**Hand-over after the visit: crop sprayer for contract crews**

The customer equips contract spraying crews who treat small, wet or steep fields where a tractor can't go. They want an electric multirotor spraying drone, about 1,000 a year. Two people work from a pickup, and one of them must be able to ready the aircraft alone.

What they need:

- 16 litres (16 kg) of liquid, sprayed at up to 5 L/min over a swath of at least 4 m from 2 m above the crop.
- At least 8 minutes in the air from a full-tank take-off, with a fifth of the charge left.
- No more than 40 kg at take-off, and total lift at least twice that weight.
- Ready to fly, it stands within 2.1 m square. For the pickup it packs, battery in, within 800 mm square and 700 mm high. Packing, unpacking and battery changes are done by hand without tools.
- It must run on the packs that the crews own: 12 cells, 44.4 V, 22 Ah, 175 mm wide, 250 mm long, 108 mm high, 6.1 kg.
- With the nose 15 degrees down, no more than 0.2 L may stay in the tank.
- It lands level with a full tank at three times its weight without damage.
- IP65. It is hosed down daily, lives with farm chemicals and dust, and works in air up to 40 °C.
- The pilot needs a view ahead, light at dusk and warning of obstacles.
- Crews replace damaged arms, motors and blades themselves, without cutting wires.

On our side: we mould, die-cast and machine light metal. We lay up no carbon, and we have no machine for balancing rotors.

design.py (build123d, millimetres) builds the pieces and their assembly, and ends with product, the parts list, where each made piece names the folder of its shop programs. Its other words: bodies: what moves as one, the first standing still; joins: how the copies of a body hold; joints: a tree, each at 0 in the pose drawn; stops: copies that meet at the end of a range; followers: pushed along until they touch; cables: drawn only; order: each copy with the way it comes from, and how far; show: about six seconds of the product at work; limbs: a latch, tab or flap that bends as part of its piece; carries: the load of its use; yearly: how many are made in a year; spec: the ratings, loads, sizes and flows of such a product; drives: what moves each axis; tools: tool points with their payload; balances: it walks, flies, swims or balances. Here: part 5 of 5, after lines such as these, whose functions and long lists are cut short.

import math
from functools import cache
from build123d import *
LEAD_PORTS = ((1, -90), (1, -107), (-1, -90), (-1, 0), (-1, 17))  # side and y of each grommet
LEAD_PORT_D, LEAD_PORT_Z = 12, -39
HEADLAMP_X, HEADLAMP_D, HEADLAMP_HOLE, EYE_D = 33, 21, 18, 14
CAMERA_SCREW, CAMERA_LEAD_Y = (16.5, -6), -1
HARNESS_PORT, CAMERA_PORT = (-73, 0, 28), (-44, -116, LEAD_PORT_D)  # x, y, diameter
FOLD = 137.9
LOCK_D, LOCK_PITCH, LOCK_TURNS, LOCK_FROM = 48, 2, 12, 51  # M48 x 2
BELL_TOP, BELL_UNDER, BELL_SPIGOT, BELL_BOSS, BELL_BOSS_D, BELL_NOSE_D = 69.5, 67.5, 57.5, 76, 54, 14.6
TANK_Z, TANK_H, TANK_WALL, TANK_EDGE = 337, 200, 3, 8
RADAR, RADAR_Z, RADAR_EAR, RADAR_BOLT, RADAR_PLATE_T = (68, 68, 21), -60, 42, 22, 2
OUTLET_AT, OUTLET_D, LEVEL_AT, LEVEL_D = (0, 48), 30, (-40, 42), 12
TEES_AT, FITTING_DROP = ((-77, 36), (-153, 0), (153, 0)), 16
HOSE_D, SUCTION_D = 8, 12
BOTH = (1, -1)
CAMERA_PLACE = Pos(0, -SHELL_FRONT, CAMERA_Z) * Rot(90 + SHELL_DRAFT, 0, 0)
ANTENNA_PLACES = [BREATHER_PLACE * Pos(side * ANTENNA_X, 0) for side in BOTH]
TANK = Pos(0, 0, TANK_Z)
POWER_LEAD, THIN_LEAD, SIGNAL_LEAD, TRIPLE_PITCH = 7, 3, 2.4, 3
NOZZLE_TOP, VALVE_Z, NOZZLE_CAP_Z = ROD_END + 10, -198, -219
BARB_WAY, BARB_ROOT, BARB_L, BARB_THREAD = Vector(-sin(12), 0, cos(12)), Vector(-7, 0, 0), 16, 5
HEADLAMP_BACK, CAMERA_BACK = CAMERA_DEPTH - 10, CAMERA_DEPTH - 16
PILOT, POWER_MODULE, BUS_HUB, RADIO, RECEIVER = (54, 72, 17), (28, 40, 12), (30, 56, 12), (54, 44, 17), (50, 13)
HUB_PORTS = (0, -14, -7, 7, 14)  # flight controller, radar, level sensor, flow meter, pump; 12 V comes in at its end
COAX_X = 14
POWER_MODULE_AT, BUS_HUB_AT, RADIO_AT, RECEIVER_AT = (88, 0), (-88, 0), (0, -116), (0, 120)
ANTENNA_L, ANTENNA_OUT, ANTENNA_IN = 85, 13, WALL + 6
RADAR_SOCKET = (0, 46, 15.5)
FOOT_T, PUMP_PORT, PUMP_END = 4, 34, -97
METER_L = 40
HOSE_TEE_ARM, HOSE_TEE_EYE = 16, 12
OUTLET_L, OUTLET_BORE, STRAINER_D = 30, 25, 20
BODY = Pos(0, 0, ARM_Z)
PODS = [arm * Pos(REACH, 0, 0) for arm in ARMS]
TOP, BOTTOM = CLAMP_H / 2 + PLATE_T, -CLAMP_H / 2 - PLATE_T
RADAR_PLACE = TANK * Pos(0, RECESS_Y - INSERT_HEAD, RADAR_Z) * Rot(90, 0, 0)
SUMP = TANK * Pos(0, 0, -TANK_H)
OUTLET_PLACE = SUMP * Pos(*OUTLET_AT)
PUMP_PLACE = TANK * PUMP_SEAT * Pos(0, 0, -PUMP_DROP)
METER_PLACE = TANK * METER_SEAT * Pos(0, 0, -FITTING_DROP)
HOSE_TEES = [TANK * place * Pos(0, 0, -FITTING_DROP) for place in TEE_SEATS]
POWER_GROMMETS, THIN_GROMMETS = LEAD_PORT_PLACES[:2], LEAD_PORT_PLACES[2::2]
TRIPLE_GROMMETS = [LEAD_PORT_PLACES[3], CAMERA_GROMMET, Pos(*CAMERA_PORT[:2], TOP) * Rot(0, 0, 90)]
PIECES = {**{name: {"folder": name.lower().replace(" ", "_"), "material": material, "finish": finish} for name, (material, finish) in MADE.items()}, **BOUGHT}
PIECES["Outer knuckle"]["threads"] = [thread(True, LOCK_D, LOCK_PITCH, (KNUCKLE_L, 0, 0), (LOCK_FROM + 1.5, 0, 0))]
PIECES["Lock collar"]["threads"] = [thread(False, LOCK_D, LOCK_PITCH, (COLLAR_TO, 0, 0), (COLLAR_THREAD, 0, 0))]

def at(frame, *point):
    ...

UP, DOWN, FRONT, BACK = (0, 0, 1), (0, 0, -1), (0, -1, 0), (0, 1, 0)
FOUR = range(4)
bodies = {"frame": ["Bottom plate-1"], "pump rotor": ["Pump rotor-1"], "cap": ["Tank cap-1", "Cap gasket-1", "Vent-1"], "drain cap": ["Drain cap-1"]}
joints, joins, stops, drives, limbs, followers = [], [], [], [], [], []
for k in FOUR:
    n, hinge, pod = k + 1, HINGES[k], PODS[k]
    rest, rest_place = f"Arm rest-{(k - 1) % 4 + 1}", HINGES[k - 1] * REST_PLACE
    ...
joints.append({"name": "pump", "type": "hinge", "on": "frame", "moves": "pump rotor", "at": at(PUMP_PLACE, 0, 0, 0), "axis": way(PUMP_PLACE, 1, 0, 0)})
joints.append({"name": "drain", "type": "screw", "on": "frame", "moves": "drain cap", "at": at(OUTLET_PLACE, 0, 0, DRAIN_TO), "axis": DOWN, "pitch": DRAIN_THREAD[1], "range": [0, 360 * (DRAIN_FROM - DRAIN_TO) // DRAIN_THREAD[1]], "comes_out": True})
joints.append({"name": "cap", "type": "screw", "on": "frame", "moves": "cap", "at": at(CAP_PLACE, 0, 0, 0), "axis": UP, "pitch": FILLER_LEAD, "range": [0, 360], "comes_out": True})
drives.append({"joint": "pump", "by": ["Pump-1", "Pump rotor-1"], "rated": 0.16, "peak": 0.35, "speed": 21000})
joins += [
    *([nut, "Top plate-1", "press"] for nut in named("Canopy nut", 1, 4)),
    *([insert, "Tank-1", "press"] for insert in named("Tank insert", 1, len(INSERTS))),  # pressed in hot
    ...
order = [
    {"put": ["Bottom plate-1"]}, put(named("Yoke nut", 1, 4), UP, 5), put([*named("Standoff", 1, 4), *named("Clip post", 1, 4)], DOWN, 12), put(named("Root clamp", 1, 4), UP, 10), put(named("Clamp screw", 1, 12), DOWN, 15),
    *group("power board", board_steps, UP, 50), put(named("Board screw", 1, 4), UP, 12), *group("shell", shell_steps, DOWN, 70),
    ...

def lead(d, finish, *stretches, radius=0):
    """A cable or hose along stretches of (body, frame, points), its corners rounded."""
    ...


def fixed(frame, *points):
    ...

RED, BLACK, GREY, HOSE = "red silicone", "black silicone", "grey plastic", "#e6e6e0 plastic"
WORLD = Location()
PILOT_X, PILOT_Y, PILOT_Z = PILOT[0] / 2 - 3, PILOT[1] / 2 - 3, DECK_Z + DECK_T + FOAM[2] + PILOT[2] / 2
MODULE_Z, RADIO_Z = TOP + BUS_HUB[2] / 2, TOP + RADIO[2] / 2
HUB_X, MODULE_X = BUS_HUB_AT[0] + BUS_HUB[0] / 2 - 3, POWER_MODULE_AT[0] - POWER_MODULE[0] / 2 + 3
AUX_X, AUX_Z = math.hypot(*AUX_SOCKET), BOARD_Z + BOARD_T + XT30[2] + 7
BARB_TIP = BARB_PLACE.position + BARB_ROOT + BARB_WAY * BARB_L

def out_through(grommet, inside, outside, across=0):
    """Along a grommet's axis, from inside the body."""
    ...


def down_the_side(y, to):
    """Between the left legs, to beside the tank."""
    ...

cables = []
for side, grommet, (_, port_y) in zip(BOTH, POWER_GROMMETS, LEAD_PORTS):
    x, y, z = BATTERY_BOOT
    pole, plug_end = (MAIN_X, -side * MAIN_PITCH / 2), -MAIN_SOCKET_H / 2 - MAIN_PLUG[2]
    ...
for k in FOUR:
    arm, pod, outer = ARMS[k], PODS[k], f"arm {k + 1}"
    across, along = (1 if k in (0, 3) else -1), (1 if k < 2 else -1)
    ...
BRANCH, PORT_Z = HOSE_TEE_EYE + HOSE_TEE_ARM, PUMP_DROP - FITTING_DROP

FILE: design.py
cables += [
    # Each hose under the tank has a bend and 60 or more free, so that it goes in after the units are screwed on
    lead(SUCTION_D, HOSE, fixed(OUTLET_PLACE, (OUTLET_L, 0, -FITTING_DROP), (80, 0, -FITTING_DROP)), fixed(PUMP_PLACE, (0, 80, PORT_Z), (0, PUMP_PORT, PORT_Z))),
    lead(HOSE_D, HOSE, fixed(PUMP_PLACE, (0, -PUMP_PORT, PORT_Z), (0, -PUMP_PORT - 18, PORT_Z)), fixed(METER_PLACE, (0, METER_L / 2 + 34, 0), (0, METER_L / 2, 0))),
    lead(HOSE_D, HOSE, fixed(METER_PLACE, (0, -METER_L / 2, 0), (0, -METER_L / 2 - 16, 0)), fixed(HOSE_TEES[0], (HOSE_TEE_ARM + 16, HOSE_TEE_EYE, 0), (HOSE_TEE_ARM, HOSE_TEE_EYE, 0))),
    lead(HOSE_D, HOSE, fixed(HOSE_TEES[0], (0, BRANCH, 0), (0, BRANCH + 19, 0)), fixed(HOSE_TEES[1], (0, BRANCH + 19, 0), (0, BRANCH, 0)), radius=3 * HOSE_D),
    lead(HOSE_D, HOSE, fixed(HOSE_TEES[0], (-HOSE_TEE_ARM, HOSE_TEE_EYE, 0), (-48, HOSE_TEE_EYE, 0)), fixed(SUMP, (-50, -12, -4), (25, 0, -6)), fixed(HOSE_TEES[2], (0, 132, 0), (0, BRANCH, 0))),
    # Under the canopy: board to power module, then power module, hub, radio and satellite receiver to the flight controller
    lead(3, RED, fixed(BODY, (AUX_X, 0, AUX_Z), (AUX_X, 0, 12), (54, -10, MODULE_Z), (MODULE_X, -10, MODULE_Z))),
    *(lead(3, GREY, fixed(BODY, (x, 0, MODULE_Z), (side * 64, 0, MODULE_Z), (side * 40, 0, PILOT_Z), (side * PILOT_X, 0, PILOT_Z))) for side, x in zip(BOTH, (MODULE_X, HUB_X))),
    lead(3, GREY, fixed(BODY, (0, RADIO_AT[1] + RADIO[1] / 2 - 3, RADIO_Z), (0, -88, RADIO_Z), (0, -66, PILOT_Z), (0, -PILOT_Y, PILOT_Z))),
    lead(3, GREY, fixed(BODY, (0, RECEIVER_AT[1] - RECEIVER[0] / 2, RADIO_Z), (0, 88, RADIO_Z), (0, 66, PILOT_Z), (0, PILOT_Y, PILOT_Z))),
    lead(4, RED, fixed(BODY, (POWER_MODULE_AT[0], 3 - POWER_MODULE[1] / 2, MODULE_Z), (POWER_MODULE_AT[0], -60, MODULE_Z + 2), (50, RADIO_AT[1], RADIO_Z), (RADIO[0] / 2 - 3, RADIO_AT[1], RADIO_Z))),  # 12 V to the radio
    lead(3, RED, fixed(  # 12 V to the bus hub, under the deck
        BODY, (POWER_MODULE_AT[0], POWER_MODULE[1] / 2 - 3, MODULE_Z), (POWER_MODULE_AT[0], 39, MODULE_Z), (50, 39, TOP + 3), (-50, 39, TOP + 3), (BUS_HUB_AT[0], 39, MODULE_Z), (BUS_HUB_AT[0], BUS_HUB[1] / 2 - 3, MODULE_Z),
    )),
    # Radar, and the pump's supply
    lead(
        THIN_LEAD, BLACK, fixed(BODY, (HUB_X, HUB_PORTS[1], MODULE_Z), (-43, HUB_PORTS[1], MODULE_Z + 2), (-78, -9, LEAD_PORT_Z - 3)), out_through(THIN_GROMMETS[0], 23, 23),
        fixed(WORLD, (-174, -92, 292), (-177, -122, 256), (-166, -156, 232), (-132, -182, 216), (-90, -192, 216), (-48, -199, 228), (-37, -200, 270), (-35, -198, 330)),
        fixed(RADAR_PLACE * Pos(0, 0, RADAR_PLATE_T), (0, RADAR_SOCKET[1] + 22, RADAR_SOCKET[2]), RADAR_SOCKET), radius=14,
    ),
    lead(
        THIN_LEAD, BLACK, fixed(BODY, (-AUX_X, 0, AUX_Z), (-AUX_X, 0, 13), (-64, 0, 13), (-64, 3, -24)), out_through(THIN_GROMMETS[1], 23, 28), down_the_side(LEAD_PORTS[4][1], 260),
        fixed(WORLD, (-173, 126, 260)), fixed(PUMP_PLACE, (-36, -90, -5), (-36, -24, -5)),
    ),
]
# The antennas' coaxes run between the plates, and up through the hatch
for side, place in zip((-1, 1), ANTENNA_PLACES):
    run = [(100, 14), (-42, 14), (-54, TOP + 3), (-82, TOP + 3), (-90, RADIO_Z), (RADIO_AT[1] + RADIO[1] / 2 - 3, RADIO_Z)]
    cables.append(lead(1.8, BLACK, fixed(BODY * place, (0, 0, -ANTENNA_IN), (0, 0, -25)), fixed(BODY, *[(side * COAX_X, y, z) for y, z in run])))
# Level sensor, flow meter and the pump's signal share a grommet
for port, row, low, *end in (
    (HUB_PORTS[2], -1, 254, fixed(WORLD, (-182, 0, 206), (-96, 42, 125)), fixed(SUMP * Pos(*LEVEL_AT), (-6, 0, -12))),
    (HUB_PORTS[3], 0, 248, fixed(WORLD, (-173, 110, 248)), fixed(METER_PLACE, (-50, 0, -6), (-12, 0, -6))),
    (HUB_PORTS[4], 1, 254, fixed(WORLD, (-173, 124, 254)), fixed(PUMP_PLACE, (-36, -90, -12), (-36, -24, -12))),
):
    inside = [(HUB_X, port, MODULE_Z), (-50, port, MODULE_Z + 2), (-56, port, 8), (-74, port, -6)]
    cables.append(lead(SIGNAL_LEAD, BLACK, fixed(BODY, *inside), out_through(TRIPLE_GROMMETS[0], 15, 28, row * TRIPLE_PITCH), down_the_side(row * TRIPLE_PITCH, low), *end))
# Camera and headlamps, to the radio
for side in (-1, 0, 1):
    row, high = side * TRIPLE_PITCH, CAMERA_LEAD_Y
    start = [(side * HEADLAMP_X, high, HEADLAMP_BACK), (side * HEADLAMP_X, high, 9), (row, high, 9)] if side else [(0, high, CAMERA_BACK)]
    x, y = CAMERA_PORT[0], CAMERA_PORT[1] + row
    cables.append(lead(SIGNAL_LEAD, BLACK, fixed(BODY * CAMERA_PLACE, *start, (row, high, -22 - 3.5 * side)), fixed(BODY, (x + 14, y, 10), (x, y, 10), (x, y, RADIO_Z + 2), (3 - RADIO[0] / 2, y, RADIO_Z + 1)), radius=7.5))

LOCKS, FOLDS = [f"lock {k + 1}" for k in FOUR], [f"fold {k + 1}" for k in FOUR]
BLADES_IN = {f"blade {k + 1}{letter}": 90 * side for k in FOUR for letter, side in zip("ab", BOTH)}
product = {
    "name": "Crop-spraying quadcopter, 16 litres",
    "yearly": 1000,
    "pieces": PIECES,
    "bodies": bodies,
    "joints": joints,
    "joins": joins,
    "stops": stops,
    "limbs": limbs,
    "followers": followers,
    "drives": drives,
    "cables": cables,
    "order": order,
    "tools": [{"on": "Tank-1", "at": at(TANK, 0, 0, -TANK_H / 2), "payload_kg": 16}],
    "balances": True,
    "carries": [{"on": ["Tank-1"], "newtons": 160}],
    "spec": {
        "grams": 19600,
        "volts": 44.4, "watts": 4900, "ip": 65,
        "flows": [{"of": "water", "bar": 5, "in": at(pod, *(BARB_TIP - BARB_WAY)), "out": at(pod, 0, 0, NOZZLE_CAP_Z - 20), "bore": 1} for pod in PODS],
        "loads": [{"on": f"Bell-{k + 1}", "newtons": 216, "way": UP, "at": at(PODS[k], 0, 0, BELL_BOSS)} for k in FOUR],  # peak thrust
    },
    "show": [
        {"move": {**dict.fromkeys(LOCKS, 360 * LOCK_TURNS), **BLADES_IN}, "seconds": 0.6},
        {"move": dict.fromkeys(FOLDS, FOLD), "seconds": 1.1},
        {"move": dict.fromkeys(FOLDS, 0), "seconds": 1.1},
        {"move": dict.fromkeys([*LOCKS, *BLADES_IN], 0), "seconds": 0.6},
        {"move": {drive["joint"]: 1440 for drive in drives}, "seconds": 3, "steady": True},
    ],
}
